We need a powered ankle trainer for people who are relearning to walk after a stroke, a fracture or a long time in bed. It holds the lower leg and the foot and slowly bends the ankle up and down, or holds it in a stretch. The buyers are regional health services, who tender for them and lend them to clinics and to patients at home. Reckon with 2,000 a year at a middle price. The tender scores repair, so the drive and the electronics must come out with ordinary hand tools. It also has to pass medical electrical safety to IEC 60601-1.

Patients use it sitting on a chair or lying on a bed, and work it with a remote, since they can't reach their own foot. I want at least 40 degrees each way from a level foot, in both positions, starting small and working up in steps. Users weigh up to 100 kg, so the drive must move 20 kg, one heavy leg, resting on the ball of the foot. It must never turn the ankle with more than 40 N m, even if the software goes wrong, and never faster than 10 degrees a second. It should take a foot up to 105 mm wide and a calf up to 100 mm across.

A carer has to lift it in and out of a car: 7 kg at most, and no more than 350 mm long, 200 mm wide and 450 mm high when it stands upright. Power comes from the 12 V, 60 W plug-in adapter that we already buy, with a 5.5 x 2.1 mm barrel plug.

The designer's answer:

I start with the torque. 20 kg on the ball of the foot sits about 100 mm ahead of the ankle and 77.5 mm below it. Its lever is at most 126.5 mm however the unit lies, so it needs 196 N x 0.1265 m = 24.8 N m. The foot tray's own weight adds about 1 N m. The drive must give 26 N m everywhere and never pass 40, so I aim for a ceiling of 35.

**Keeping the toe off the floor**

The toe of the tray swings on a radius of 217 mm. If the calf stood upright, 40 degrees down would need the ankle axis about 195 mm above the floor. The calf frame rises 271 mm above that axis to hold the calf well, so the unit would be 466 mm high, over the limit. I keep the axis at 129 mm and let the calf frame tilt back on a floor stand instead. It locks upright for carrying, at 35 degrees for sitting and at 97.5 for lying, where two rubber feet on its back carry the far end.

Stand, calf frame and tray are three nested U shapes on one axis. A shaft right through would cross the patient's ankle, so each side has its own short pivot: a stainless sleeve with two flanged plastic bushes. At full thrust with a leg on the tray, the tray's bushes carry 940 + 196 N over two sides. That is 568 N on 16 x 4 mm, about 9 MPa.

The posture is held by a sprung pin on each side, 23 mm from the axis. At 35 N m each takes 35 / (2 x 0.023) = 760 N, which bears on the 3 mm plate at about 42 MPa. One pin alone would twist the calf frame, which is open in front. A pulled knob parks after a quarter turn, so one hand can hold the frame while the other frees each lock in turn.

**A lever that shrinks**

A gearmotor on the ankle axis is the obvious drive. The stand is already 143 mm wide, though, and the parked lock knob on the other side adds 21. The 200 mm limit leaves 36 mm, too little for a 36 mm motor with its gears and housing. So I put a lead-screw actuator upright behind the calf, where there is room, and let it push the heel down and pull it up. The heel pin sits 80 mm from the ankle, and about 100 mm of stroke gives close to 45 degrees each way.

The price is a lever that changes: 80 mm with the toes 30 down, 69 level and 31 fully up. One fixed force limit can't serve. If 940 N is allowed, the lowered foot sees 75 N m. If 35 N m is respected there, the raised foot gets only 14 and the leg stays put. So five Hall switches beside the screw read a magnet in the nut and set the motor's current limit directly, in six steps from 426 to 940 N. That gives 27 to 35 N m over the stroke, and the controller can only lower it. A bought actuator would save tooling, but I'd have to add these switches inside it.

The motor is a 12 V, 30 W brushed type. Three spur stages give 19.8 to 1 onto a Tr 12 x 3 screw. At 2.89 A it has 0.057 N m to spare for thrust: 0.057 x 19.8 x 0.86 x 0.46 x 2π / 0.003 m = 940 N. That is 35 W of the adapter's 60. At 4000 rpm the rod moves 10 mm/s. A double-row angular contact bearing, with a static rating of 2.6 kN, takes the thrust both ways. An acetal nut runs on the steel screw, and an end switch at each end of the stroke cuts the motor.

**Making it**

At 2,000 a year I don't want press tools for pieces up to about 300 mm long. Stand, calf frame, tray, calf cradle, cover and clevis are laser-cut from 3 mm steel, folded or rolled, and powder coated. One thickness and a 3 mm inside radius suit most bends. Bush seats and pin holes are reamed after folding or welding, so that they line up.

The gear case has a bearing seat, a motor face and many bosses, which would be slow to mill from solid. It and its cover are die-cast in aluminium, with drafted walls, and only the seats and holes are machined. The actuator's outer tube is an extrusion, because its section can key the nut and carry the switch board in two grooves. The remote is moulded, with a silicone keypad.

Foam lines the metal, and four webbing straps close with hook and loop. At 35 N m the foot strap pulls with about 350 N. That is 175 a side, or 88 N in each folded layer, against 150 N that a hook tab bears. A webbing band across the calf frame keeps the leg off the actuator's tube.

**Wiring, assembly and repair**

The barrel socket and a latching button sit on the calf frame. The button breaks the whole supply, so it is also the stop. The main board hangs under the top cover. Its aerial stands outside, since the housing is steel. Leads to the swinging actuator have slack loops, and no cable crosses the ankle. A sensor in the calf frame reads magnets in the stand, so the controller knows the posture and limits the toe's travel to suit.

The actuator is built first and goes into the calf frame with its clevis, then the cradle. Tray, calf frame and stand are nested and pinned, then the locks and the heel pin go in. The cover with its board comes near the end, before liners and straps. For repair, two screws lift the cover and the leads unplug. The heel pin and two clevis screws then free the actuator, which lifts out through the top.

**Against the brief**

- **Range, lying:** met downward, missed upward. The drive gives about 45 degrees each way, but the steps to 40 and 45 up need the tendon guard named below, which has to be worked out.
- **Range, sitting:** met downward, missed upward for want of the same guard. I turn the foot back at 40 degrees. The toe then hangs 217 mm x sin 26.8° = 98 mm below the axis, and the stand's floor lies 124.5 mm below it, which leaves 27 mm. With the calf frame locked at 33 degrees instead of 35, the same gap would end the travel at 38. At 45 down only 10 mm would be left, a finger trap. Upright, the toe would touch the floor at 13 degrees, so travel there is held to 5.
- **Steps:** met, nine of 5 degrees, always starting from the first.
- **20 kg on the forefoot:** to be tested. By calculation the weakest point gives 27 N m against 26, a thin margin for a thread whose friction drifts.
- **40 N m ceiling:** missed if the thread's friction falls. By calculation it is 35, or 37 if a zone switch closes 2 mm early, but it rests on a trimmer set against a load cell and on thread friction that drifts. A fall from 0.1 to 0.05 turns 35 into 48. A force sensor at the actuator's upper pin must cut the motor directly, zone by zone.
- **Speed:** met at 8 degrees a second while the controller works, missed if it fails. At the motor's rated speed the raised foot would move at 18, and faster under a light load. A cut-out outside the controller must stop the rod above 5 mm/s: 9 degrees a second raised, 4 level. The controller must then run the rod slower than that, since 8 degrees a second takes 9.6 mm/s at level.
- **Foot and calf:** met, with 117 mm between the sides of the foot strap and 114 mm inside the calf's foam.
- **Size:** met upright. It is 302 mm long, or 312 with the toe at its farthest, 176 wide over the lock knobs (184 with them parked) and 400 high.
- **Mass:** met as drawn, 6.2 kg. The changes named here may add 0.8 kg at most.
- **Supply:** met as drawn. The motor's 35 W and at most 3.3 V x 1 A = 3.3 W for the electronics make 38 W of the 60, and the socket takes the 5.5 x 2.1 mm plug. The brake named below has to run on what is left.
- **Repair:** met for the actuator, the main board and the remote's board. The remote's battery leads end in a plug, since soldered ones would hold its board back. The webbing band is screwed on, since rivets would have to be drilled out. Missed for the posture sensor, which is glued in under a glued liner. It needs screws whose heads don't press on the ankle through 4 mm of foam, and the liner needs hook and loop. Both have to be worked out.
- **IEC 60601-1:** missed as drawn, since a single failure can pass the torque and speed limits. Once the cut-outs are in, the unit has to be tested together with its adapter. Whether that adapter is approved for medical use must be asked of the buyer.
- **Price:** not costed.

Some weak spots remain. With the toes fully up, the rod passes 21 mm behind the ankle axis and can touch the tendon below the band in the top two steps. A soft guard must keep them apart, its fit tried on feet. The leaning heel panel holds an adult's ankle an estimated 12 to 15 mm ahead of the hinge, so at 45 degrees the leg slides by up to 2 x 15 mm x sin 22.5° = 11 mm. The panel must move back, and how far the rod lets it has to be worked out. In the sitting position, an estimated 43 to 65 N straight down on the calf cradle alone, with no foot in the tray, lifts the front. A rear foot that swings out with the tilt must reach behind the cradle. The screw locks itself when new. Once run in, it leans on the motor's drag and holds perhaps 740 N. Sitting with the toes fully up, a 20 kg leg has a lever of 94 mm and, with the tray, asks (18.4 + 1) / 0.031 = 630 N. That margin is thin and needs a test. And it isn't a step: 100 kg on the ball of the foot makes 98 N m, nearly three times what the drive is limited to. A spring-applied motor brake must hold both loads. The step's worst, upright with the toes fully up, is 981 N x 0.125 m / 0.031 m, about 4000 N. The thrust bearing takes only 2600 N / 0.76 = 3400 N, so the gear case needs a stronger one. The 6 mm heel pin would bend, at 2000 N x 12.7 mm / 21.2 mm³ = 1200 MPa against a yield strength of 1080, and must be thicker. Bearing, nut and pins must then pass a test at 4000 N.

The model below doesn't yet have the force sensor, the speed cut-out, the tendon guard, the rear foot, the brake, the stronger bearing, the thicker heel pin, the heel panel farther back or a posture sensor that comes out. It can't be released before all of them are in, and the force and speed cut-outs, guard, rear foot and brake are tested.

design.py (build123d, millimetres) builds the pieces and their assembly, and ends with product, the parts list, where each made piece names the folder of its shop programs. Its other words: bodies: what moves as one, the first standing still; joins: how the copies of a body hold; joints: a tree, each at 0 in the pose drawn; after: joints that move first; holds_by: the pair that keeps a setting, or hand, or load; stops: copies that meet at the end of a range; loops: pins that close a linkage; couples: gears, screws, belts and cables; followers: pushed along until they touch; springs: their two ends; cables: drawn only; order: each copy with the way it comes from, and how far; show: about six seconds of the product at work; carries: the load of its use; yearly: how many are made in a year; spec: the ratings, loads, sizes and flows of such a product; turn: leaves its place by turning; drives: what moves each axis; tools: tool points with their payload. Part 1 of 3:

FILE: design.py
"""Powered ankle trainer: a floor stand, a calf frame and a foot tray on one axis, a lead-screw actuator, and a remote."""
import math

from build123d import *


# An outline is a list of corners (x, y) or (x, y, radius). Side views are (x, z) about the ankle axis, x to the rear.

# ---- Sheet and widths
AXIS_Z = 129  # ankle axis above the floor
TOE_UP = 4
PLATE, PLATE_R = 3, 3  # every folded piece; inside bend radius
CLEAR_W = 120  # between the tray's cheeks
GAP = 1.25  # between the nested plates: a bush's flange and play
TRAY_HALF = CLEAR_W / 2 + PLATE
CALF_IN = TRAY_HALF + GAP
CALF_HALF = CALF_IN + PLATE
STAND_IN = CALF_HALF + GAP
STAND_HALF = STAND_IN + PLATE

# ---- Pivots and posture locks: one lock on each side, so that the open calf frame isn't twisted
SLEEVE_D, SLEEVE_PLAY, SLEEVE_THREAD = 16, 0.05, 8
SLEEVE_HEAD, SLEEVE_HEAD_H, SLEEVE_FLATS = 24, 2, 21
SPIGOT_D, SPIGOT_L = 10, 2.7  # centres the sleeve in the stand; shoulder and screw head seat on bare steel, at 62 and 83 MPa for 10 N m
SLEEVE_L = STAND_IN - CLEAR_W / 2 + 0.25
BUSH_OD, BUSH_FLANGE, BUSH_FLANGE_T, BUSH_L = 18, 24, 1, 4
LOCK_R, LOCK_ANGLE = 23, 264  # the lock's place about the axis
SITTING = 35  # the leg's weight still falls on the stand, and the toe clears it over the whole stroke
LYING = 97.5  # the housing rests on its own feet, within the pins' play
POSTURES = (0, SITTING, LYING)
LOCK_BORE, LOCK_HOLE, LOCK_PIN_D = 6, 6.2, 5.95
LOCK_THREAD, LOCK_PITCH, LOCK_RELIEF, LOCK_BODY_D, LOCK_FLATS = 10, 0.75, (8.9, 1), 15, 13  # the flats run down to the seat, clear of the knob
LOCK_SEAT, SHIM_D = PLATE + LOCK_RELIEF[1], 16  # a shim takes up the thread's relief
LOCK_GUIDE, LOCK_SPRING_L, LOCK_WALL = 5.5, 9.5, 1.2  # along the lock body
LOCK_BODY_L = LOCK_GUIDE + LOCK_SPRING_L + LOCK_WALL
LOCK_OUT, LOCK_PULL, LOCK_REST = 4.6, 4.8, 4  # the pin stands out, draws back, and stays back once the knob is turned a quarter
TONGUE_D, TONGUE_W = 14, 8.4  # the body's top, on which the turned knob rests; its ends catch in the rest notch
POCKET, POCKET_DEPTH = (8.8, 14.6, 1.6), 4.3  # for the tongue, in the knob; a shallow one across it is the rest notch
LOCK_STEM_D, LOCK_STEM_THREAD, LOCK_STEM_HOLE = 4.2, 3, 3.2
LOCK_SPRING_D, LOCK_WIRE, LOCK_COILS, LOCK_SPRING_FREE = 5.6, 0.5, 5, 12.8
KNOB_D = 20
KNOB_H, KNOB_TOP, KNOB_BORE = 11, 3.5, 16

# ---- Stand
PAD_D, PAD_H = 12, 1.5  # rubber pads under the floor
FLOOR_Z = PAD_H - AXIS_Z
STAND_FRONT, STAND_REAR, STAND_HEAD_R = -191, 94.5, 22
STAND_WAIST = 30
STAND_SHOULDER = [(STAND_WAIST, -3, 1.5), (15, 5.5)]
STAND_ARCH = [(-62.5, -81, 2), (-45, -109.5, 2), (-16, -103.5, 150), (12, -105.5, 2), (24, -82, 2), (3.5, -33, 5), (-17, -33, 5)]
STAND_TOE_WINDOW = [(-174, -109, 4), (-174, -117.5, 3.5), (-147.5, -117.5, 2.5), (-154.5, -105.5, 2.5)]
STAND_HEEL_WINDOW = [(25, -117.5, 5), (60.5, -117.5, 5), (60, -101.5, 6), (38.5, -93, 5)]
VENT_FOOT, VENT_PITCH, VENT_W, VENT_ANGLE, VENT_LENGTHS = (-125.5, -114.5), 26.5, 6.5, 122, (13.5, 22, 33.5)
FLOOR_WINDOW_X, FLOOR_WINDOW = -38, (76, 68, 25)  # length, width, corner
STAND_LOBE = [(0, 0), (STAND_WAIST, -24), (34, 2, 30), (22, 31, 8), (-6, 21)]  # on the far side only: it carries the posture magnets
MAGNET_D, MAGNET_H, MAGNET_SEAT = 5, 3, 5.1  # neodymium discs, N35
PADS = [(x, y) for x in (STAND_FRONT + PAD_D, STAND_REAR - PAD_D / 2) for y in (-57, 57)]

# ---- Calf frame
CALF_DISC_R, CALF_TOP, CALF_FRONT = 30, 271, -55.5
HOUSING_REAR, HOUSING_TOP, HOUSING_FOOT, HOUSING_R = 90.5, 261, 186, 20
CALF_SIDE = [(-24, 15), (22, 15), (41.5, 168, 40), (77, HOUSING_FOOT, 35), (HOUSING_REAR, HOUSING_FOOT), (HOUSING_REAR, HOUSING_TOP),
             (26, HOUSING_TOP, 10), (8, CALF_TOP, 45), (CALF_FRONT, CALF_TOP, 32), (-53.5, 184, 200)]
WINDOW_X, WINDOW_HALF, WINDOW_TOP, WINDOW_APEX, WINDOW_R = -3.5, 18, 149, 22, 5
POINTER_Z, POINTER = 24, (12, 6)  # a slot over the stand's round head marks the posture
SENSOR_Z = POINTER_Z + (POINTER[0] - POINTER[1]) / 2  # the posture sensor sits in the far slot's upper end
SENSOR_TURN = 45  # its lead points forward and up, under the liner
SENSOR_NOSE, SENSOR_FLANGE, SENSOR_TAIL = (5.8, 2.8), (9, 12, 1.5), 8  # as sold; its lead leaves the flange 8 from the nose
SLOT_L, SLOT_W = 43, 4  # for 38 webbing
UPPER_SLOT, LOWER_SLOT = ((-46, 217), 90), ((-29.5, 85), 100)  # middle and direction
CRADLE_SCREWS = [(-36.5, 187), (-36.5, 245.5)]
COVER_SCREW = (22.5, 252)
PANEL_X, SWITCH_Z, JACK_Z, SWITCH_HOLE, JACK_HOLE = 35, 231, 206, 19.2, 8.2
BAND_MIDDLE, BAND_LEAN, BAND_SCREW_PITCH = (7, 68), 7, 44  # Achilles band
BAND_TAB, BAND_FOLD, BAND_BOW = 6, 5, 7  # ahead of its screws and behind them: a leg draws it taut at x = 26, ahead of the tube at full stroke
CLEAR_M3, CLEAR_M4, CLEAR_M6 = 3.4, 4.5, 6.6
CRADLE_FRONT, CRADLE_X, CRADLE_FOOT, CRADLE_PLAY = -42.5, -29, 179, 0.2
COVER_TOP = HOUSING_TOP
COVER_FRONT, COVER_FLANGE, COVER_PLAY = 14, 17, 0.5  # play all round, for the coat and the folds
CRADLE_HALF, COVER_HALF = CALF_IN - CRADLE_PLAY, CALF_IN - COVER_PLAY
CLEVIS_SCREWS, CLINCH_HOLE = (231, 249), 8.7  # in the rear wall
CLEVIS_RIB, CLEVIS_NECK = 9, 15  # above its neck each ear is cut back to a rib, 5 clear of the board
CLEVIS_RELIEF = 1  # its lower edge rises toward the wall, clear of the gear cover's screws as the actuator swings
AERIAL_AT, AERIAL_HOLE = (78, 33), 8.2  # outside, on the top cover, which is its ground plane
AERIAL_D, AERIAL_H, AERIAL_THREAD, AERIAL_PITCH, AERIAL_STUD, AERIAL_NUT, AERIAL_NUT_H = 18, 10, 8, 0.75, 6, 10, 2  # as sold
FOOT_D, FOOT_H, FOOT_Y, FOOT_Z = 20, 5, 18, 245  # two rubber feet on the rear wall
FOOT_RIM = (HOUSING_REAR + FOOT_H, FOOT_Z + FOOT_D / 2 - 1)
GROUNDED = 90 + math.degrees(math.asin(AXIS_Z / math.hypot(*FOOT_RIM)) - math.atan2(*FOOT_RIM))  # the feet stand on the floor or the bed

# ---- Tray, drawn level
SOLE_Z, TOE_X, HEEL_X, CHEEK_HEAD_R = -80.5, -201, 57, 20
HEEL_LEAN, HEEL_TOP = 22, -30
HEEL_KNEE, HEEL_FLARE, HEEL_FLARE_R, HEEL_LIP, HEEL_LIP_W = 33, 32, 6, 14, 50  # above the lugs the panel's lip flares away from the heel, as far as the rod allows
FOOT_SLOT, ANKLE_SLOT = ((-99.5, -51), 11.5), ((-1, -50.5), 0)
PIN_D, PIN_L, PIN_RELIEF = 6, 40, (5.6, 2)  # ISO 7379 shoulder screws, with a grinding relief under the head
HEAD_WASHER_T = 1.6  # ISO 7089: it takes up the relief, so that the near ear bears on the ground shoulder
FORK_W, EYE_R, PIN_HOLE = PIN_L - HEAD_WASHER_T, 7.5, 6.05  # heel lugs and clevis
LUG_ROOT_Z = -50.5

# ---- Liners and straps
LINER_T, SOLE_PAD_T = 4, 2
HEEL_PAD_T, HEEL_PAD_FOOT, HEEL_PAD_OVER = 5, 4.5, 3  # it starts above the sole pad and stands over the lip's edge
ANKLE_TUCK, ANKLE_HOOK_L = -18, 75  # the ankle strap's inner end, from its slot
STRAP_W, STRAP_T, BAND_W = 38, 1.5, 54  # the straps' webbing has a loop pile
HOOK_L, HOOK_T, HOOK_Y, FLAP_END = 40, 1.5, 29, 8  # a hook tab under each flap bears 150 N, and the foot strap pulls on it with 90 at 35 N m
SIDE_LINER = [(-25.5, 29, 3), (-6, 21.5, 3), (3.5, 21.5, 1), (3.5, 32, 3), (-5, 40, 5), (-7.5, 56, 10), (-21.5, 146, 5), (10.5, 146, 5), (6.5, 97.5, 3), (30, 97.5, 3), (44, 78, 2), (62, 84, 1),
              (32.5, 105, 2), (39.5, 158, 20), (39.5, CRADLE_FOOT - 0.5, 3), (CRADLE_FRONT - 0.5, CRADLE_FOOT - 0.5, 1), (CRADLE_FRONT - 0.5, 194, 2), (-53, 194, 2),
              (-52.5, 181, 20), (-39.5, 107, 2), (-29, 108.5, 2), (-21, 64, 2), (-31.5, 62, 2)]
INSTEP_PAD_X, INSTEP_PAD_W, INSTEP_PAD_T = -8, 56, 3

# ---- Actuator: heights from the gear case's underside, the lead screw on z, the motor at +y
ACT_X, DRAWN_OUT = 66, 65
TOP_PIN_Z, CLOSED, STROKE = 228.5, 209, 101  # the upper pin; between the pins when drawn in
HEEL_PIN = (ACT_X, TOP_PIN_Z - CLOSED - DRAWN_OUT)
EYE_Z = 46  # the upper pin
ROD_D, ROD_TIP = 20, 8
ROD_BORE, ROD_THREAD, ROD_SPIGOT, ROD_RELIEF = 17, 18, 10, (16.6, 2)  # M18 x 1, for the nut at one end and the plug at the other
PLUG_SHOULDER, PLUG_RECESS = 5, (9, 2.5)  # above the eye; room for the guide screw's head
TUBE_HALF, TUBE_NEAR, TUBE_FAR, TUBE_WALL, TUBE_CORNER, TUBE_L = 13, -29, 14, 1.5, 3.5, 143
TUBE_SCREW_IN, CAP_SCREW_IN = 4.5, 4.5  # from the tube's ends; the cap's screw lies below the lower end switch
CAP_H = 8
CAP_SPIGOT, CAP_BORE, CAP_CORED, CAP_WALL = 8, 20.15, 19.2, 2
WIPER_CORD, WIPER_GROOVE, WIPER_SLOT, WIPER_LIP = 1.5, 22.45, 2, 1.5  # an O-ring, squeezed 18%
SCREW_D, LEAD, SCREW_ROOT, NUT_BORE, NUT_ROOT, FLANK, THREAD_PLAY = 12, 3, 8.5, 9, 12.5, 15, 0.1  # Tr 12 x 3
SCREW_COLLAR, SCREW_START, SCREW_END, SCREW_TOP = -7, -12, -141, 31.3
JOURNAL_D, SQUARE, SQUARE_PILOT, TOP_THREAD = 8, 6, 6.2, 5
NUT_TOP, NUT_D, NUT_H, NUT_ENDS, NUT_RAMP, NUT_FLATS = -13, 27, 14, (18, 20.4), 30, (22.5, 24.5)  # drawn in
NUT_MOUTH = 11  # countersink of its thread
NUT_MAGNET, MAGNET_PRESSED, MAGNET_SUNK = (-4.5, -8), 4.9, 0.2  # x and z in the flat that faces the strip, beside the plungers' track
GUIDE_D, GUIDE_H, GUIDE_HOLE = 16.6, 3, 4.4  # on the screw's tip
CASE_HALF, CASE_NEAR, CASE_CORNER, CASE_WALL, CASE_FLOOR, CASE_H = 18.5, -31, 6, 2, 3, 31.2
CASE_DRAFT, CORE_DRAFT, CAST_R = 1, 2, 0.5
CASE_SPIGOT_D, CASE_SPIGOT_L, CASE_BORE, RIB_W = 22.7, 9, 13.5, 6
BEARING_D, BEARING_H, BEARING_BOSS_D, BEARING_BOSS_Z = 22, 11, 27, 16.7  # 30/8, two rows in angular contact: it takes 3400 N of thrust either way
CLIP_GROOVE, CLIP_SLOT = 23, 1.1  # DIN 472
BEARING_TOP = CASE_FLOOR + BEARING_H
GASKET_T, GASKET_SQUEEZED, LID_T, EAR_T, LAND_D = 1, 0.8, 4, 5, 4.8  # the cover's screws clamp through lands
LID_Z = CASE_H + GASKET_SQUEEZED
LID_SCREWS = [(-14.5, -22), (14.5, -22), (14.5, 12.5), (-14.5, 31)]
BOSS_D = 6
MOTOR_Y, MOTOR_D, MOTOR_CAN, MOTOR_RING, MOTOR_CAP = 40, 36, 70, 4, 11
MOTOR_BOSS_D, MOTOR_SHAFT_D, MOTOR_SHAFT_L, MOTOR_SCREW_PITCH = 13, 3.175, 17, 25
MOTOR_TAB_X, MOTOR_TAB_Y, MOTOR_TAB_H = 2.5, 12, 6
WIRE_HOLE, WIRE_HOLE_D = (-6.8, -16.5), 5  # through the case's floor to the end switches
GROMMET_Y, GROMMET_HOLE, GROMMET_BORE, GROMMET_D, GROMMET_T = 48, 6, 4, 9, 1.5
FENCE_AT, FENCE, FENCE_H = (-7.9, 28), (17, 1.2), 14  # keeps the wires off the first wheel
MODULE, PINION_TEETH, WHEEL_TEETH, OUTPUT_TEETH, SHIFT, BACKLASH = 0.6, 13, 33, 40, 0.3, 0.05  # 19.8 to 1
PINION_W, WHEEL_W, OUTPUT_W, HUB_D, OUTPUT_HUB_D, PRESS = 6, 4, 5.5, 6.5, 10.5, 0.03
OUTPUT_WEB, OUTPUT_RECESS, OUTPUT_SEAT = 1.5, 13, 5  # the lock nut is sunk in the wheel; length of the round seat
GEAR_PIN_D, GEAR_PIN_L, GEAR_BORE, END_PLAY = 3, 30, 3.05, 0.2
FIRST_Z, SECOND_Z, OUTPUT_Z, SECOND_ANGLE = 12, 17.5, 22, 105
STRIP_W, STRIP_TOP, STRIP_L, STRIP_Y, BOARD_T = 22.6, -9.2, 125.5, -24.25, 1.6  # end-switch strip
END_SWITCH_Z, END_SWITCH_HOLE, PLUNGER_TRAVEL = (-19.5, -123.9), 1.6, 1
STRIP_GIVE, CUSHION, CUSHION_IN = 1, (12, 12, 4), 17  # the strip yields on a cushion beside each switch once the plunger is home
STRIP_PADS = [(-5.3, -16), (-8.3, -16)]  # x and z of the two wires
LEVEL_OUT, ZONES, ZONE_PITCH = 60.3, 5, 9.2  # from the level foot outward, Hall switches on the strip divide the stroke into zones
HALL_X, HALL_REACH = -5.5, 6.7  # a switch closes when the nut's magnet is this near along the stroke
ZONE_PADS = [(x, -42) for x in (-4.3, -6.3, -8.3)]  # x and z of their lead's three cores
WIRE_D, THIN_WIRE_D, ENCODER_LEAD_D = 1.6, 0.9, 2.6  # 0.5, 0.14 and 4 x 0.08 mm2
ZONE_LEAD_D, SENSOR_LEAD_T, COAX_D = 1.6, 0.9, 1.13  # 3 x 0.03 mm2 round, 3 x 0.08 mm2 flat, and 50 ohms
BUNDLE_R = WIRE_D / math.sqrt(3)  # from the middle of three leads that touch to the middle of each

# ---- End switch, as sold
SUB_MICROSWITCH_L = 19.8  # case length
SUB_MICROSWITCH_H = 10.2  # case height
SUB_MICROSWITCH_T = 6.4  # case thickness
SUB_MICROSWITCH_BELOW = 2.9  # mounting holes above the case's foot
SUB_MICROSWITCH_PITCH = 9.5  # between the mounting holes
SUB_MICROSWITCH_HOLE = 2.35  # mounting hole
SUB_MICROSWITCH_PX = -2.5  # plunger from the middle, along x
SUB_MICROSWITCH_PD = 2  # plunger diameter
SUB_MICROSWITCH_TX = [-8, 0.8, 8]  # terminals along x
SUB_MICROSWITCH_TERM_W = 1.2  # terminal width
SUB_MICROSWITCH_TERM_L = 3.5  # terminal length
SUB_MICROSWITCH_TERM_T = 0.5  # terminal thickness
SUB_MICROSWITCH_FREE = 8.9  # plunger's top at rest, above the holes; it switches 0.5 lower

# ---- Main switch, as sold
BUTTON_HEAD, BUTTON_HEAD_H, BUTTON_D, BUTTON_RAISE = 22, 2, 14.5, 0.3
BUTTON_BARREL, BUTTON_THREAD_L, BUTTON_DEPTH, BUTTON_TAB_L, BUTTON_TRAVEL, BUTTON_NUT, BUTTON_NUT_H = 19, 16, 30, 7, 2.5, 22, 3
BUTTON_TABS = {"closed": (-4.75, 0), "open": (0, 0), "common": (4.75, 0), "lamp minus": (0, -4.75), "lamp plus": (0, 4.75)}

# ---- Main board, under the top cover, parts downward
BOARD_X, BOARD_L, BOARD_W, STANDOFF_L, STANDOFF_D = 55, 104, 36, 8, 4.2
BOARD_HOLES, BOARD_HOLE = [(x, y) for x in (-14, 14) for y in (-48, 48)], 3.2
HEADERS, HEADER_PITCH, HEADER_HOLE = [(0, 38), (0, -38)], 3.96, 1.7  # supply and motor, JST VH; pole 1 lies at -x
VH_BODY, VH_SHIFT, VH_BASE, VH_WALL = (7.9, 6.8), -1.4, 3.2, (5.5, 1.7, 9.4)  # the body lies to -y of the pins, the latch's wall to +y
ENCODER_HEADER, POSTURE_HEADER = ((0, -47.5), 0, 7), ((-15, -39), 90, 3)  # place, turn and poles, JST PH
PH_PITCH, PH_HOLE, PH_SHIFT = 2, 0.75, -0.55
RADIO_AT, COAX_SOCKET = (5, 9.5), (12, 13.5)  # the radio module, and the U.FL socket on it
BOARD_Z = COVER_TOP - STANDOFF_L

# ---- Remote: face up, the window at +y, the parting at z = 0
REMOTE_L, REMOTE_W, REMOTE_R, REMOTE_EDGE, REMOTE_WALL, REMOTE_DRAFT = 153, 40, 5, 3, 2.2, 1.5
REMOTE_UP, REMOTE_DOWN = 7.8, 10.5  # thickness of the halves
WINDOW_L = 36
WINDOW_Y = REMOTE_L / 2 - WINDOW_L
KEY_L, KEY_W, KEY_PITCH, KEY_FIRST, KEY_PROUD, KEY_PLAY, KEY_SWITCH_X = 30, 9.4, 12.8, 31.5, 0.6, 0.25, 8.5
KEY_ROWS = [KEY_FIRST - k * KEY_PITCH for k in range(4)]
MAT_W, MAT_T, MAT_RIB, KEY_UNDER = 33, 0.5, 1.2, 0.9
DIGIT_Y, DIGIT_PITCH, DIGIT_W, DIGIT_H = 53, 15, 6.5, 12
WINDOW_SCREWS, FACE_SCREWS = [(-12, 68), (12, 68)], [(-11, -17), (11, -17)]
POST_D, POST_PILOT, WELL_D, WELL_BORE, WELL_FLOOR, WELL_HOLE = 4.4, 1.7, 7.2, 4.6, 1.5, 2.4
LIP_H, LIP_T = 1.2, 1
REMOTE_BOARD_W, REMOTE_BOARD_Y = 35, (-20.5, 73)
HOLDER_L, HOLDER_W, HOLDER_H, HOLDER_Y, CELL_PITCH, CELL_D, CELL_L = 52, 24.5, 12, -47.2, 11.5, 10.3, 44.3  # two AAA cells
DOOR_W, DOOR_Y, DOOR_SCREW, DOOR_PLAY, DOOR_SEAT = 25, (-71.5, -23.5), (0, -17), 0.2, -6.9  # battery door
CELL_HEADER_Y = 3  # pins of the cells' header, under the board; its mouth looks toward the cells
REMOTE_AT, REMOTE_TURN = (185, -150), 32

LEAD_IN, EDGE = 0.3, 0.5  # chamfers: at the mouth of every seat, and on turned ends

SIDES = (-1, 1)  # near, far
UP, DOWN = (Align.CENTER, Align.CENTER, Align.MIN), (Align.CENTER, Align.CENTER, Align.MAX)


# ======== Outlines
def polar(radius, angle, about=(0, 0)):
    return about[0] + radius * math.cos(math.radians(angle)), about[1] + radius * math.sin(math.radians(angle))


def heading(a, b):
    return math.degrees(math.atan2(b[1] - a[1], b[0] - a[0]))


def bends(corners, closed=True):
    """For each corner: where its arc starts, its middle, where it ends, the turn to the left, and the radius."""
    out = []
    for k, corner in enumerate(corners):
        at, radius = corner[:2], corner[2] if len(corner) > 2 else 0
        if not radius or not closed and k in (0, len(corners) - 1):
            out.append((at, at, at, 0, 0))
            continue
        coming, going = heading(corners[k - 1], at), heading(at, corners[(k + 1) % len(corners)])
        turn = (going - coming + 180) % 360 - 180
        half = math.radians(abs(turn) / 2)
        middle = polar(radius / math.cos(half) - radius, coming + turn / 2 + math.copysign(90, turn), at)
        out.append((polar(-radius * math.tan(half), coming, at), middle, polar(radius * math.tan(half), going, at), turn, radius))
    return out


def outline(corners):
    """The face inside a closed list of corners."""
    area = sum(a[0] * b[1] - a[1] * b[0] for a, b in zip(corners, corners[1:] + corners[:1]))
    arcs = bends(corners if area > 0 else corners[::-1])
    with BuildSketch() as sketch:
        with BuildLine():
            for (start, middle, end, turn, radius), after in zip(arcs, arcs[1:] + arcs[:1]):
                if radius:
                    ThreePointArc(start, middle, end)
                if math.dist(end, after[0]) > 1e-6:
                    Line(end, after[0])
        make_face()
    return sketch.sketch


def alongside(path, by):
    """An open list of corners, moved to its left."""
    out = [polar(by, heading(path[0], path[1]) + 90, path[0])]
    for before, corner, after in zip(path, path[1:], path[2:]):
        coming = heading(before, corner)
        turn = (heading(corner, after) - coming + 180) % 360 - 180
        out.append((*polar(by / math.cos(math.radians(turn / 2)), coming + turn / 2 + 90, corner), corner[2] - by * math.copysign(1, turn)))
    return out + [polar(by, heading(path[-2], path[-1]) + 90, path[-1])]


def ribbon(path, thickness):
    """The section of a bent strip whose middle follows the path."""
    return outline(alongside(path, thickness / 2) + alongside(path, -thickness / 2)[::-1])


def channel(half, floor, top, thickness, radius):
    """The middle line of a U, from its outside sizes."""
    x, y, r = half - thickness / 2, floor + math.copysign(thickness / 2, top - floor), radius + thickness / 2
    return [(-x, top), (-x, y, r), (x, y, r), (x, top)]


def turned(profile):
    """A solid of revolution about z, from corners (radius, z)."""
    with BuildPart() as solid:
        revolve(Plane.XZ * outline(profile), Axis.Z)
    return solid.part


def bore(d, length):
    """The room of a hole from z = 0 up, with a lead-in at both mouths."""
    r = d / 2
    return turned([(0, 0), (r + LEAD_IN, 0), (r, LEAD_IN), (r, length - LEAD_IN), (r + LEAD_IN, length), (0, length)])


def lead_in(d):
    """The chamfer of a hole whose mouth lies on z = 0 and looks up."""
    return turned([(0, 0), (d / 2 + LEAD_IN, 0), (d / 2, -LEAD_IN), (0, -LEAD_IN)])


def on_side(at, y, side, way=1):
    """On a side plate at (x, z), y from the middle, with z pointing outward."""
    return toward((at[0], side * y, at[1]), (0, side * way, 0))


def toward(point, direction):
    """A place whose z points along the direction."""
    return Location(Plane(point, z_dir=direction))


# ======== Stand
LOCK_AT = polar(LOCK_R, LOCK_ANGLE)
LOCK_HOLES = [polar(LOCK_R, LOCK_ANGLE + posture) for posture in POSTURES]
POSTURE_MAGNETS = [polar(SENSOR_Z, 90 - posture) for posture in (SITTING, LYING)]  # toward the sensor the first shows its north pole, the second its south pole


def stand_side():
    with BuildSketch() as side:
        add(outline([(STAND_FRONT, FLOOR_Z), (STAND_REAR, FLOOR_Z), (STAND_REAR, -94.5, 6), (52.5, -79.5, 16), (STAND_WAIST, -24, 50), *STAND_SHOULDER,
                     (-15, 13.5), (-29.5, 13.5, 4), (-33, -8, 20), (-85, -80, 180), (-178, -93, 12), (STAND_FRONT, -114.5, 4)]))
        Circle(STAND_HEAD_R)
        for window in (STAND_ARCH, STAND_TOE_WINDOW, STAND_HEEL_WINDOW):
            add(outline(window), mode=Mode.SUBTRACT)
        for k, length in enumerate(VENT_LENGTHS):
            with Locations(polar(length / 2, VENT_ANGLE, (VENT_FOOT[0] + k * VENT_PITCH, VENT_FOOT[1]))):
                SlotCenterToCenter(length, VENT_W, rotation=VENT_ANGLE, mode=Mode.SUBTRACT)
    return side.sketch


def floor_window():
    with BuildSketch() as window:
        with Locations((FLOOR_WINDOW_X, 0)):
            RectangleRounded(*FLOOR_WINDOW)
    return window.sketch


def stand_path():
    return channel(STAND_HALF, FLOOR_Z, SENSOR_Z + MAGNET_D, PLATE, PLATE_R)


def make_stand():
    with BuildPart() as stand:
        extrude(Plane.YZ * ribbon(stand_path(), PLATE), 1 - STAND_FRONT, both=True)
        extrude(Plane.XZ * stand_side(), STAND_HALF + 1, both=True, mode=Mode.INTERSECT)
        extrude(Plane.XZ.offset(-STAND_HALF) * outline(STAND_LOBE), PLATE)
        extrude(Plane.XY.offset(FLOOR_Z) * floor_window(), PLATE + 1, both=True, mode=Mode.SUBTRACT)
        with BuildSketch(Plane.XZ):
            Circle(SPIGOT_D / 2)
            with Locations(LOCK_AT):
                Circle(LOCK_THREAD / 2)
        extrude(amount=STAND_HALF, both=True, mode=Mode.SUBTRACT)
        with Locations(*[on_side(at, STAND_HALF, 1) for at in POSTURE_MAGNETS]):
            Hole(MAGNET_SEAT / 2, PLATE + 1)
    return stand.part


def sleeve_profile():
    spigot, body, head, foot = (SPIGOT_D - SLEEVE_PLAY) / 2, (SLEEVE_D - SLEEVE_PLAY) / 2, SLEEVE_HEAD / 2, -SLEEVE_L - SLEEVE_HEAD_H
    return [(SLEEVE_THREAD / 2, SPIGOT_L), (spigot - LEAD_IN, SPIGOT_L), (spigot, SPIGOT_L - LEAD_IN), (spigot, 0), (body - LEAD_IN, 0), (body, -LEAD_IN), (body, -SLEEVE_L),
            (head, -SLEEVE_L), (head, foot + EDGE), (head - EDGE, foot), (SLEEVE_THREAD / 2, foot)]


def make_pivot_sleeve():
    """The shoulder that seats on the stand lies on z = 0; the head lies inside the tray."""
    with BuildPart() as sleeve:
        add(turned(sleeve_profile()))
        Box(SLEEVE_FLATS, 2 * SLEEVE_HEAD, 4 * SLEEVE_L, mode=Mode.INTERSECT)
    return sleeve.part


TONGUE_FOOT = LOCK_BODY_L - LOCK_PULL


def lock_body_profile():
    r, top, bore, crest, neck, tongue = LOCK_BODY_D / 2, LOCK_BODY_L, LOCK_BORE / 2, LOCK_THREAD / 2, LOCK_RELIEF[0] / 2, TONGUE_D / 2
    return [(bore, LEAD_IN), (bore + LEAD_IN, 0), (crest - LEAD_IN, 0), (crest, LEAD_IN), (crest, PLATE), (neck, PLATE), (neck, LOCK_SEAT), (r, LOCK_SEAT), (r, TONGUE_FOOT), (tongue, TONGUE_FOOT),
            (tongue, top - LEAD_IN), (tongue - LEAD_IN, top), (LOCK_STEM_HOLE / 2, top), (LOCK_STEM_HOLE / 2, top - LOCK_WALL), (bore, top - LOCK_WALL)]


def make_lock_body():
    """z = 0 is the stand's inner face."""
    with BuildPart() as body:
        add(turned(lock_body_profile()))
        for across, foot in ((LOCK_FLATS, LOCK_SEAT), (TONGUE_W, TONGUE_FOOT)):
            with Locations((0, 0, foot)):
                with GridLocations(across + LOCK_BODY_D, 0, 2, 1):
                    Box(LOCK_BODY_D, LOCK_BODY_D, LOCK_BODY_L, align=UP, mode=Mode.SUBTRACT)
    return body.part


def lock_pin_profile(stock=0.0):
    r, stop, top = LOCK_PIN_D / 2 + stock, LOCK_BODY_L - LOCK_WALL - LOCK_PULL, LOCK_BODY_L + KNOB_TOP
    return [(0, top), (LOCK_STEM_THREAD / 2 - LEAD_IN, top), (LOCK_STEM_THREAD / 2, top - LEAD_IN), (LOCK_STEM_THREAD / 2, stop), (LOCK_STEM_D / 2, stop), (LOCK_STEM_D / 2, LOCK_GUIDE),
            (r, LOCK_GUIDE), (r, EDGE - LOCK_OUT), (r - EDGE, -LOCK_OUT), (0, -LOCK_OUT)]


def make_lock_pin():
    with BuildPart() as pin:
        add(turned(lock_pin_profile()))
    return pin.part


def make_lock_spring():
    with BuildPart() as spring:
        Cylinder(LOCK_SPRING_D / 2, LOCK_SPRING_L, align=UP)
        Hole(LOCK_SPRING_D / 2 - LOCK_WIRE)
    return spring.part


def knob_profile():
    r, foot = KNOB_D / 2, KNOB_TOP - KNOB_H
    return [(LOCK_STEM_THREAD / 2, KNOB_TOP), (r, KNOB_TOP, 1.5), (r, foot + EDGE), (r - EDGE, foot), (KNOB_BORE / 2, foot), (KNOB_BORE / 2, -POCKET_DEPTH), (LOCK_STEM_THREAD / 2, -POCKET_DEPTH)]


def make_lock_knob():
    """The floor of its pocket, which rests on the lock body, lies on z = 0. Pulled and turned a quarter, it sits on the tongue in the rest notch."""
    with BuildPart() as knob:
        add(turned(knob_profile()))
        for floor, turn in ((0, 0), (-LOCK_REST, 90)):
            with BuildSketch(Plane.XY.offset(floor)):
                RectangleRounded(*POCKET, rotation=turn)
            extrude(amount=-POCKET_DEPTH, mode=Mode.SUBTRACT)
    return knob.part


# ======== Calf frame
BAND_SCREWS = [polar(way * BAND_SCREW_PITCH / 2, 90 - BAND_LEAN, BAND_MIDDLE) for way in (1, -1)]
NEAR_HOLES = [((PANEL_X, SWITCH_Z), SWITCH_HOLE), ((PANEL_X, JACK_Z), JACK_HOLE)]


def calf_side():
    with BuildSketch() as side:
        add(outline(CALF_SIDE))
        Circle(CALF_DISC_R)
        add(outline([(WINDOW_X - WINDOW_HALF, WINDOW_TOP, WINDOW_R), (WINDOW_X, WINDOW_APEX, WINDOW_R), (WINDOW_X + WINDOW_HALF, WINDOW_TOP, WINDOW_R)]), mode=Mode.SUBTRACT)
        for at, angle in (UPPER_SLOT, LOWER_SLOT):
            with Locations(at):
                SlotOverall(SLOT_L, SLOT_W, rotation=angle, mode=Mode.SUBTRACT)
        with Locations((0, POINTER_Z)):
            SlotOverall(*POINTER, rotation=90, mode=Mode.SUBTRACT)
        for places, d in ((CRADLE_SCREWS, CLEAR_M3), ([COVER_SCREW], CLEAR_M4), (BAND_SCREWS, 3)):
            with Locations(*places):
                Circle(d / 2, mode=Mode.SUBTRACT)
    return side.sketch


def calf_path():
    return [(x, y, *r) for y, x, *r in channel(CALF_HALF, HOUSING_REAR, CALF_FRONT - 1, PLATE, HOUSING_R)]


def make_calf_frame():
    with BuildPart() as frame:
        extrude(ribbon(calf_path(), PLATE), CALF_TOP + 1, both=True)
        extrude(Plane.XZ * calf_side(), CALF_HALF + 1, both=True, mode=Mode.INTERSECT)
        with BuildSketch(Plane.XZ):
            Circle(BUSH_OD / 2)
            with Locations(*LOCK_HOLES):
                Circle(LOCK_HOLE / 2)
        extrude(amount=CALF_HALF, both=True, mode=Mode.SUBTRACT)
        with BuildSketch(Plane.XZ):
            for at, d in NEAR_HOLES:
                with Locations(at):
                    Circle(d / 2)
        extrude(amount=CALF_HALF, mode=Mode.SUBTRACT)
        with Locations(*[on_side((0, 0), CALF_HALF, side) for side in SIDES]):
            add(lead_in(BUSH_OD), mode=Mode.SUBTRACT)
        with Locations(*[on_side(at, CALF_HALF, side) for side in SIDES for at in LOCK_HOLES]):
            add(lead_in(LOCK_HOLE), mode=Mode.SUBTRACT)
        with Locations(*[toward((HOUSING_REAR, 0, z), (1, 0, 0)) for z in CLEVIS_SCREWS]):
            Hole(CLEAR_M6 / 2, PLATE + 1)
    return frame.part


def cradle_path():
    r = CRADLE_HALF - PLATE / 2
    return [(CRADLE_FRONT, -r), (CRADLE_X + r, -r, r), (CRADLE_X + r, r, r), (CRADLE_FRONT, r)]


CRADLE_H = COVER_TOP - CRADLE_FOOT


def make_cradle():
    with BuildPart() as cradle:
        extrude(ribbon(cradle_path(), PLATE), CRADLE_H)
        with BuildSketch(Plane.XZ):
            with Locations(*[(x, z - CRADLE_FOOT) for x, z in CRADLE_SCREWS]):
                Circle(3 / 2)
        extrude(amount=CALF_IN, both=True, mode=Mode.SUBTRACT)
    return cradle.part


COVER_FLANGE_END = HOUSING_REAR - PLATE - HOUSING_R - 4


def cover_plan():
    """The top cover from above: it follows the cradle in front and the housing's corners behind; a relief ends each flange."""
    rear, relief, inner = HOUSING_REAR - PLATE - COVER_PLAY, COVER_FLANGE_END + PLATE, COVER_HALF - PLATE - PLATE_R - PLATE
    half = [(COVER_FRONT, COVER_HALF), (COVER_FLANGE_END, COVER_HALF), (COVER_FLANGE_END, inner, PLATE / 2), (relief, inner, PLATE / 2), (relief, COVER_HALF, 1), (rear, COVER_HALF, HOUSING_R - COVER_PLAY)]
    with BuildSketch() as plan:
        add(outline(half + [(x, -y, *r) for x, y, *r in half[::-1]]))
        with Locations((CRADLE_X, 0)):
            Circle(CRADLE_HALF + COVER_PLAY, mode=Mode.SUBTRACT)
    return plan.sketch


STANDOFFS = [(BOARD_X + x, y) for x, y in BOARD_HOLES]


def cover_path():
    return channel(COVER_HALF, 0, -COVER_FLANGE, PLATE, PLATE_R)


def make_top_cover():
    """Its top face lies on z = 0; a flange hangs down each side."""
    with BuildPart() as cover:
        extrude(cover_plan(), -PLATE)
        with Locations((COVER_FRONT, 0, 0)):
            Box(COVER_FLANGE_END - COVER_FRONT, 4 * CALF_IN, 4 * PLATE, align=(Align.MIN, Align.CENTER, Align.CENTER), mode=Mode.SUBTRACT)
        extrude(Plane.YZ.offset(COVER_FRONT) * ribbon(cover_path(), PLATE), COVER_FLANGE_END - COVER_FRONT)
        with Locations((CRADLE_X, 0, 0)):
            Hole(CRADLE_HALF + COVER_PLAY)
        with BuildSketch(Plane.XZ):
            with Locations((COVER_SCREW[0], COVER_SCREW[1] - COVER_TOP)):
                Circle(4 / 2)
        extrude(amount=CALF_IN, both=True, mode=Mode.SUBTRACT)
        with Locations(*STANDOFFS):
            Hole(STANDOFF_D / 2, PLATE + 1)
        with Locations(AERIAL_AT):
            Hole(AERIAL_HOLE / 2, PLATE + 1)
    return cover.part


CLEVIS_BACK, CLEVIS_TOP = HOUSING_REAR - PLATE - ACT_X, COVER_TOP - PLATE - TOP_PIN_Z


def clevis_ear():
    """About the upper pin."""
    rib, foot = CLEVIS_BACK - CLEVIS_RIB, CLEVIS_RELIEF - EYE_R
    return outline([(0, -EYE_R), (rib, foot), (CLEVIS_BACK, foot), (CLEVIS_BACK, CLEVIS_TOP), (rib, CLEVIS_TOP, 2), (rib, CLEVIS_NECK, 6), (-EYE_R, 5, 6), (-EYE_R, -EYE_R, 7)])


def clevis_path():
    return [(x, y, *r) for y, x, *r in channel(FORK_W / 2, CLEVIS_BACK, -EYE_R - 1, PLATE, PLATE_R)]


def make_clevis():
    with BuildPart() as clevis:
        extrude(ribbon(clevis_path(), PLATE), CLEVIS_TOP + 1, both=True)
        extrude(Plane.XZ * clevis_ear(), FORK_W, both=True, mode=Mode.INTERSECT)
        with Locations(toward((0, 0, 0), (0, 1, 0))):
            Hole(PIN_HOLE / 2)
        with Locations(*[on_side((0, 0), FORK_W / 2, side) for side in SIDES]):
            add(lead_in(PIN_HOLE), mode=Mode.SUBTRACT)
        with Locations(*[toward((CLEVIS_BACK, 0, z - TOP_PIN_Z), (1, 0, 0)) for z in CLEVIS_SCREWS]):
            Hole(CLINCH_HOLE / 2, PLATE + 1)
    return clevis.part


# ======== Tray
HEEL_BEND_Z = SOLE_Z + PLATE + PLATE_R
LUG_PIN = polar(math.hypot(*HEEL_PIN), heading((0, 0), HEEL_PIN) + TOE_UP)
HEEL_FOOT_Z = SOLE_Z + PLATE + PLATE * math.sin(math.radians(HEEL_LEAN))


def heel_line(z):
    """The heel panel's outer face, and the cheeks' rear edge, at a height."""
    return HEEL_X - (z - HEEL_FOOT_Z) * math.tan(math.radians(HEEL_LEAN)), z


def tray_side():
    with BuildSketch() as side:
        add(outline([(TOE_X, SOLE_Z), (HEEL_X, SOLE_Z), (HEEL_X, HEEL_BEND_Z + 1, 2), (*heel_line(HEEL_TOP), 30), polar(CHEEK_HEAD_R - 0.5, 25), polar(CHEEK_HEAD_R - 0.5, 165), (-29, -28.7, 10), (TOE_X, -63.7, 10)]))
        Circle(CHEEK_HEAD_R)
        for at, angle in (FOOT_SLOT, ANKLE_SLOT):
            with Locations(at):
                SlotOverall(SLOT_L, SLOT_W, rotation=angle, mode=Mode.SUBTRACT)
    return side.sketch


def tray_path():
    return channel(TRAY_HALF, SOLE_Z, CHEEK_HEAD_R + 1, PLATE, PLATE_R)


def make_tray():
    with BuildPart() as tray:
        extrude(Plane.YZ * ribbon(tray_path(), PLATE), 1 - TOE_X, both=True)
        extrude(Plane.XZ * tray_side(), TRAY_HALF + 1, both=True, mode=Mode.INTERSECT)
        with Locations(toward((0, 0, 0), (0, 1, 0))):
            Hole(BUSH_OD / 2)
        with Locations(*[on_side((0, 0), TRAY_HALF, side) for side in SIDES]):
            add(lead_in(BUSH_OD), mode=Mode.SUBTRACT)
    return tray.part


def heel_path(foot=0.0, over=0.0):
    """The middle of the heel panel's section: y runs up it, z to the rear."""
    knee = (HEEL_KNEE, PLATE / 2)
    return [(foot, PLATE / 2), (*knee, HEEL_FLARE_R + PLATE / 2), polar(HEEL_LIP + over, HEEL_FLARE, knee)]


def flared(path, thickness, width):
    """A sheet along the path, whose lip narrows toward its edge."""
    root = bends(path, closed=False)[1][2]
    lip, half, top = math.dist(root, path[-1]), width / 2, HEEL_LIP_W / 2
    waste = [(half, 1), (half + 1, 1), (half + 1, lip + 1), (top - 10, lip + 1), (top - 10, lip), (top, lip, 20)]
    with BuildPart() as sheet:
        extrude(Plane.YZ * ribbon(path, thickness), half, both=True)
        with BuildSketch(Plane((0, *root), x_dir=(1, 0, 0), z_dir=(0, *polar(1, HEEL_FLARE + 90)))):
            for side in SIDES:
                add(outline([(side * x, *rest) for x, *rest in waste]))
        extrude(amount=thickness, both=True, mode=Mode.SUBTRACT)
    return sheet.part


def make_heel_panel():
    with BuildPart() as panel:
        add(flared(heel_path(), PLATE, CLEAR_W))
        fillet(panel.edges().filter_by(Axis.Z).group_by(Axis.Y)[0], PLATE_R + 1)
    return panel.part


def heel_lug_outline():
    """About the heel pin; its root lies on the heel panel, and its foot on the sole's rear edge."""
    local = lambda p: (p[0] - LUG_PIN[0], p[1] - LUG_PIN[1])
    root, knee, foot, toe = local(heel_line(LUG_ROOT_Z)), local(heel_line(HEEL_FOOT_Z)), local((HEEL_X, SOLE_Z)), local((HEEL_X + 4, SOLE_Z))
    touch = lambda p, way: heading((0, 0), p) + way * math.degrees(math.acos(EYE_R / math.hypot(*p)))
    low, high = touch(toe, 1), touch(root, -1) % 360
    nose = polar(EYE_R / math.cos(math.radians((high - low) / 2)), (high + low) / 2)
    return outline([root, knee, foot, (*toe, 1), (*nose, EYE_R)])


def make_heel_lug():
    with BuildPart() as lug:
        extrude(heel_lug_outline(), PLATE)
        add(bore(PIN_HOLE, PLATE), mode=Mode.SUBTRACT)
    return lug.part


# ======== Liners and straps
def make_side_liner():
    with BuildPart() as liner:
        extrude(outline(SIDE_LINER), LINER_T)
    return liner.part


def cradle_liner_path():
    return alongside(cradle_path(), (PLATE + LINER_T) / 2)


def make_cradle_liner():
    with BuildPart() as liner:
        extrude(ribbon(cradle_liner_path(), LINER_T), CRADLE_H)
    return liner.part


SOLE_PAD = (HEEL_X - TOE_X - 10, CLEAR_W - 2 * PLATE_R, 4)


def make_sole_pad():
    with BuildPart() as pad:
        with BuildSketch():
            RectangleRounded(*SOLE_PAD)
        extrude(amount=SOLE_PAD_T)
    return pad.part


def heel_pad_path():
    return alongside(heel_path(HEEL_PAD_FOOT, HEEL_PAD_OVER), -(PLATE + HEEL_PAD_T) / 2)


def make_heel_pad():
    return flared(heel_pad_path(), HEEL_PAD_T, SOLE_PAD[1])


STRAP_R = 1.5 * STRAP_T  # its tightest bend, at the middle of the webbing


def strap_path(half, rise, bow, corner, lift=0):
    """A strap between two slots, x out of the slots and y across. Each end comes through its slot and folds back,
    and its hook tab holds it on the strap's pile; the near flap's tip may lift."""
    middle = half - PLATE / 2
    loop = SLOT_W / 2 - STRAP_R + math.sqrt(max((STRAP_R - STRAP_T / 2) ** 2 - (PLATE / 2) ** 2, 0))
    inner, outer = middle - STRAP_R, middle + STRAP_R
    slope = bow / inner
    layer = lambda y: (rise + (STRAP_T + HOOK_T) * math.hypot(1, slope) - slope * abs(y), y)
    flap = [polar(lift, 63, layer(-FLAP_END)), (*layer(-FLAP_END), 6)] if lift else [layer(-FLAP_END)]
    return flap + [(*layer(-outer), corner + STRAP_T + HOOK_T), (loop, -outer, STRAP_R), (loop, -inner, STRAP_R), (rise - bow, -inner, corner), (rise, 0, 50),
                   (rise - bow, inner, corner), (loop, inner, STRAP_R), (loop, outer, STRAP_R), (*layer(outer), corner + STRAP_T + HOOK_T), layer(FLAP_END)]


def under_flap(path, side):
    """The place of a hook tab on a strap, with its x square to the flap."""
    end, fold = path[-1], path[-2]
    slope = (end[0] - fold[0]) / (fold[1] - end[1])
    x = end[0] - slope * (HOOK_Y - end[1]) - (STRAP_T + HOOK_T) / 2 * math.hypot(1, slope)
    return Location((x, side * HOOK_Y, 0), (0, 0, side * math.degrees(math.atan(slope))))


UPPER_STRAP = strap_path(CALF_HALF, 22, 6, 8, lift=18)
LOWER_STRAP = strap_path(CALF_HALF, 30.5, 12, 12)
FOOT_STRAP = strap_path(TRAY_HALF, 34, 10, 14)
FLAP_SLANT = 14


def make_strap(path, width=STRAP_W):
    with BuildPart() as strap:
        extrude(ribbon(path, STRAP_T), width / 2, both=True)
    return strap.part

def make_upper_strap():
    tip = Plane((*UPPER_STRAP[0], 0), x_dir=(*polar(1, heading(*UPPER_STRAP[:2])), 0), z_dir=(*polar(1, heading(*UPPER_STRAP[:2]) - 90), 0))
    with BuildPart() as strap:
        add(make_strap(UPPER_STRAP))
        extrude(tip * outline([(0, -STRAP_W / 2), (FLAP_SLANT, STRAP_W / 2), (-1, STRAP_W / 2), (-1, -STRAP_W / 2)]), STRAP_T / 2 + 0.01, both=True, mode=Mode.SUBTRACT)
    return strap.part


def make_lower_strap():
    return make_strap(LOWER_STRAP)


def make_foot_strap():
    return make_strap(FOOT_STRAP)


ANKLE_OUT = TRAY_HALF + STRAP_T / 2
ANKLE_IN = ANKLE_OUT - 2 * STRAP_R - STRAP_T - 0.1
ARCH_HALF = ANKLE_IN - STRAP_T - HOOK_T
ANKLE_ARCH = [(14, -ARCH_HALF), (27, -ARCH_HALF, 16), (44, 0, 70), (27, ARCH_HALF, 16), (ANKLE_TUCK, ARCH_HALF)]


def hooked(arch):
    """The part of an arch along which the hook tape lies: the last of the outer end."""
    tip, (start, middle, end, turn, radius) = polar(2, heading(arch[1], arch[2]), bends(arch, closed=False)[1][2]), bends(arch, closed=False)[2]
    rest = ANKLE_HOOK_L - math.dist(tip, start) - radius * math.radians(turn)
    return [tip, arch[2], polar(rest, heading(arch[2], arch[3]), end)]


def ankle_strap_path():
    """Under the sole, in through both slots and over the instep, where hook tape closes it.
    The ends are 307 long together: over an instep that takes 228 they overlap by 79."""
    under = SOLE_Z - ANKLE_SLOT[0][1] - 4
    over = alongside(ANKLE_ARCH, -STRAP_T - HOOK_T)
    jog = lambda side, inner: [(0, side * inner, STRAP_R), (0, side * ANKLE_OUT, STRAP_R), (under, side * ANKLE_OUT, 5)]
    return [*ANKLE_ARCH[:0:-1], *jog(-1, ARCH_HALF), *jog(1, ANKLE_IN)[::-1], over[3], over[2], hooked(over)[0]]


def make_ankle_strap():
    return make_strap(ankle_strap_path())


def instep_pad_path():
    return alongside(ANKLE_ARCH, (STRAP_T + INSTEP_PAD_T) / 2)


def make_instep_pad():
    with BuildPart() as pad:
        extrude(ribbon(instep_pad_path(), INSTEP_PAD_T), INSTEP_PAD_W / 2, both=True)
    return pad.part


def band_path():
    y = CALF_IN - STRAP_T / 2
    return [(-BAND_TAB, -y), (BAND_FOLD, -y, STRAP_R), (BAND_BOW, 0, 200), (BAND_FOLD, y, STRAP_R), (-BAND_TAB, y)]


def make_achilles_band():
    with BuildPart() as band:
        add(make_strap(band_path(), BAND_W))
        with BuildSketch(Plane.XZ):
            with GridLocations(0, BAND_SCREW_PITCH, 1, 2):
                Circle(CLEAR_M3 / 2)
        extrude(amount=CALF_IN, both=True, mode=Mode.SUBTRACT)
    return band.part


# ======== Actuator
STAGE = MODULE * (PINION_TEETH + WHEEL_TEETH) / 2
MOTOR_AT, MOTOR_SEAT = (0, MOTOR_Y), MOTOR_BOSS_D + 0.1
SECOND_AT = polar(MODULE * (PINION_TEETH + OUTPUT_TEETH) / 2, SECOND_ANGLE)
FIRST_AT = polar(STAGE, heading(SECOND_AT, MOTOR_AT) - math.degrees(math.acos(math.dist(SECOND_AT, MOTOR_AT) / 2 / STAGE)), SECOND_AT)
GEAR_PINS = [(FIRST_AT, FIRST_Z), (SECOND_AT, SECOND_Z)]
MOTOR_SCREWS = [(side * MOTOR_SCREW_PITCH / 2, MOTOR_Y) for side in (-1, 1)]
RIB_END = TUBE_NEAR + TUBE_WALL + 0.05
LID_SCREW_DEPTH, RIB_SCREW_DEPTH = 6, 6  # of the threads
TAP_DRILL, UNDER_TAP = {3: 2.5, 4: 3.3, 8: 6.8}, 2.5


def case_plan(inset=0.0):
    half, near, far = CASE_HALF - inset, CASE_NEAR + inset, MOTOR_Y + CASE_HALF - inset
    return outline([(-half, near, CASE_CORNER - inset), (half, near, CASE_CORNER - inset), (half, far, half), (-half, far, half)])


def drafted(d, height, angle=CORE_DRAFT):
    """A round boss, d across at its free end on z = 0, that widens to its root at z = -height."""
    return turned([(0, 0), (d / 2, 0), (d / 2 + height * math.tan(math.radians(angle)), -height), (0, -height)])


def gear_case_casting():
    """As it leaves the die: the bearing seat is cored small, and the small holes are left out."""
    with BuildPart() as case:
        extrude(Plane.XY.offset(CASE_H) * case_plan(), -CASE_H, taper=CASE_DRAFT)
        extrude(Plane.XY.offset(CASE_H) * case_plan(CASE_WALL), CASE_FLOOR - CASE_H, taper=1.5, mode=Mode.SUBTRACT)
        with Locations(*[(x, y, CASE_H) for x, y in LID_SCREWS]):
            add(drafted(BOSS_D, CASE_H - 1, 1))
        extrude(Plane.XY.offset(CASE_H) * case_plan(), -CASE_H, taper=CASE_DRAFT, mode=Mode.INTERSECT)
        with Locations((0, 0, BEARING_BOSS_Z)):
            add(drafted(BEARING_BOSS_D, BEARING_BOSS_Z - 1))
        for at, z in GEAR_PINS:
            with Locations((*at, z - END_PLAY)):
                add(drafted(BOSS_D - 0.4, z - 1))
        fillet(case.edges().filter_by_position(Axis.Z, CASE_FLOOR - 0.01, CASE_FLOOR + 0.01), CAST_R)
        with BuildSketch(Plane.XY.offset(FENCE_H)):
            with Locations(FENCE_AT):
                SlotOverall(*FENCE, rotation=90)
        extrude(amount=CASE_FLOOR - FENCE_H, taper=-1.5)
        with BuildSketch():
            Circle(CASE_SPIGOT_D / 2)
        extrude(amount=-CASE_SPIGOT_L, taper=CASE_DRAFT)
        with BuildSketch():
            with Locations((0, RIB_END)):
                RectangleRounded(RIB_W, -RIB_END - CASE_BORE / 2 - 2, 1, align=(Align.CENTER, Align.MIN))
        extrude(amount=-CASE_SPIGOT_L, taper=CASE_DRAFT)
        with Locations(Location((0, 0, CASE_FLOOR), (180, 0, 0))):
            add(drafted(BEARING_D - 1.4, BEARING_BOSS_Z), mode=Mode.SUBTRACT)
        with Locations((0, 0, CASE_FLOOR)):
            add(drafted(CASE_BORE, CASE_FLOOR + CASE_SPIGOT_L), mode=Mode.SUBTRACT)
        with BuildSketch():
            with Locations(MOTOR_AT):
                Circle(MOTOR_BOSS_D / 2 - 0.3)
            with Locations((0, MOTOR_Y + MOTOR_TAB_Y)):
                SlotOverall(9, 4)
            with Locations(WIRE_HOLE):
                Circle(WIRE_HOLE_D / 2)
        extrude(amount=CASE_FLOOR, mode=Mode.SUBTRACT)
    return case.part


def tapped(d, depth):
    """The room of a blind tapped hole below z = 0: the thread, the drilled part under it, and the drill's point."""
    drill, floor = TAP_DRILL[d], -depth - UNDER_TAP
    return turned([(0, 0), (d / 2, 0), (d / 2, -depth), (drill / 2, -depth), (drill / 2, floor), (0, floor - 0.3 * drill)])


def make_gear_case():
    with BuildPart() as case:
        add(gear_case_casting())
        with Locations((0, 0, CASE_FLOOR)):
            Cylinder(BEARING_D / 2, BEARING_BOSS_Z - CASE_FLOOR, align=UP, mode=Mode.SUBTRACT)
        with Locations((0, 0, BEARING_BOSS_Z)):
            add(lead_in(BEARING_D), mode=Mode.SUBTRACT)
        with Locations((0, 0, BEARING_TOP)):
            Cylinder(CLIP_GROOVE / 2, CLIP_SLOT, align=UP, mode=Mode.SUBTRACT)
        for places, d in (([MOTOR_AT], MOTOR_SEAT), (MOTOR_SCREWS, CLEAR_M3), ([FIRST_AT, SECOND_AT], GEAR_PIN_D - PRESS)):
            with Locations(*places):
                Cylinder(d / 2, CASE_H, align=UP, mode=Mode.SUBTRACT)
        with Locations(*[(x, y, CASE_H) for x, y in LID_SCREWS]):
            add(tapped(3, LID_SCREW_DEPTH), mode=Mode.SUBTRACT)
        with Locations(toward((0, RIB_END, -TUBE_SCREW_IN), (0, -1, 0))):
            add(tapped(3, RIB_SCREW_DEPTH), mode=Mode.SUBTRACT)
        with Locations(toward((0, 0, -TUBE_SCREW_IN), (1, 0, 0))):
            Cylinder(3 / 2, CASE_SPIGOT_D, align=UP, mode=Mode.SUBTRACT)
    return case.part


def gasket_outline():
    with BuildSketch() as gasket:
        add(case_plan())
        with Locations((0, -2)):
            RectangleRounded(19, 36, 4, mode=Mode.SUBTRACT)
        with Locations((0, 32)):
            RectangleRounded(19, 44, 9, mode=Mode.SUBTRACT)
        with Locations((0, 13)):
            Rectangle(19, 20, mode=Mode.SUBTRACT)
        with Locations(*LID_SCREWS):
            Circle(LAND_D / 2 + 0.2, mode=Mode.SUBTRACT)
    return gasket.sketch


def make_gasket():
    with BuildPart() as gasket:
        extrude(gasket_outline(), GASKET_T)
    return gasket.part


LID_BOSS_ENDS = [(at, z + WHEEL_W + PINION_W + END_PLAY - LID_Z) for at, z in GEAR_PINS]
LID_EYE_Z = EYE_Z - LID_Z


def gear_cover_casting():
    """Its underside lies on z = 0."""
    lean = (LID_EYE_Z + EYE_R) * math.tan(math.radians(1))
    with BuildPart() as lid:
        extrude(case_plan(), LID_T, taper=2)
        with BuildPart():
            nose = EYE_R / math.sin(math.radians(15))
            foot = (LID_EYE_Z + nose - 1) * math.tan(math.radians(15))
            extrude(Plane.XZ * outline([(-foot, 1), (foot, 1), (0, LID_EYE_Z + nose, EYE_R)]), ROD_D, both=True)
            with BuildSketch(Plane.YZ):
                with Locations(*[(side * (ROD_D - EAR_T) / 2, 0) for side in (-1, 1)]):
                    Polygon((-EAR_T / 2, 0), (EAR_T / 2, 0), (EAR_T / 2 - lean, LID_EYE_Z + EYE_R + 1), (lean - EAR_T / 2, LID_EYE_Z + EYE_R + 1), align=None)
            extrude(amount=CASE_HALF, both=True, mode=Mode.INTERSECT)
        for at, end in LID_BOSS_ENDS:
            with Locations(Location((*at, end), (180, 0, 0))):
                add(drafted(BOSS_D - 0.6, 1 - end))
        plate = lid.faces().filter_by(Plane.XY).sort_by(SortBy.AREA)[-2:]
        fillet([edge for face in plate for root in face.inner_wires() for edge in root.edges()], CAST_R)
        with Locations(*LID_SCREWS):
            Cylinder(LAND_D / 2, GASKET_SQUEEZED, align=DOWN)
        with Locations((0, GROMMET_Y, GROMMET_T)):
            add(turned([(0, 0), (GROMMET_D / 2 + 1.5, 0, CAST_R), (GROMMET_D / 2 + 2, LID_T), (0, LID_T)]), mode=Mode.SUBTRACT)
            Hole(GROMMET_HOLE / 2)
    return lid.part


def make_gear_cover():
    with BuildPart() as lid:
        add(gear_cover_casting())
        with Locations(*LID_SCREWS):
            Hole(CLEAR_M3 / 2)
        with Locations(toward((0, 0, LID_EYE_Z), (0, 1, 0))):
            Hole(PIN_HOLE / 2)
        for at, end in LID_BOSS_ENDS:
            with Locations((*at, 0)):
                add(turned([(0, end), (GEAR_BORE / 2, end), (GEAR_BORE / 2, 0), (0, 0.3 * GEAR_BORE)]), mode=Mode.SUBTRACT)
    return lid.part


def tip_d(teeth, shift):
    return MODULE * (teeth + 2 + 2 * shift)


def gear_outline(teeth, shift):
    """Involute teeth of 20 degrees; one points along x."""
    pressure = math.radians(20)
    base, tip = MODULE * teeth / 2 * math.cos(pressure), tip_d(teeth, shift) / 2
    root = tip - 2.25 * MODULE
    involute = lambda a: math.tan(a) - a
    at_base = (math.pi / 2 + 2 * shift * math.tan(pressure) - BACKLASH / MODULE) / teeth + involute(pressure)
    half = lambda r: math.degrees(at_base - involute(math.acos(min(base / r, 1))))
    flank = [base, base + 0.4 * (tip - base), tip]
    with BuildSketch() as tooth:
        with BuildLine():
            Polyline(polar(base, half(base)), polar(root - 0.2, half(base)), polar(root - 0.2, -half(base)), polar(base, -half(base)))
            for side in (-1, 1):
                ThreePointArc(*[polar(r, side * half(r)) for r in flank])
            ThreePointArc(polar(tip, -half(tip)), (tip, 0), polar(tip, half(tip)))
        make_face()
    with BuildSketch() as gear:
        Circle(root)
        with PolarLocations(0, teeth):
            add(tooth.sketch)
    return gear.sketch


MOTOR_PINION_BORE = 3.15


def make_motor_pinion():
    with BuildPart() as pinion:
        extrude(gear_outline(PINION_TEETH, SHIFT), PINION_W)
        add(bore(MOTOR_PINION_BORE, PINION_W), mode=Mode.SUBTRACT)
    return pinion.part


def hub_profile(stock=0.0):
    r = (HUB_D + PRESS) / 2 + stock
    return [(0, 0), (r - LEAD_IN, 0), (r, LEAD_IN), (r, WHEEL_W), (0, WHEEL_W)]


def make_pinion():
    """The wheel is pressed on its hub."""
    with BuildPart() as pinion:
        extrude(Plane.XY.offset(WHEEL_W) * gear_outline(PINION_TEETH, SHIFT), PINION_W)
        add(turned(hub_profile()))
        add(bore(GEAR_BORE, WHEEL_W + PINION_W), mode=Mode.SUBTRACT)
    return pinion.part
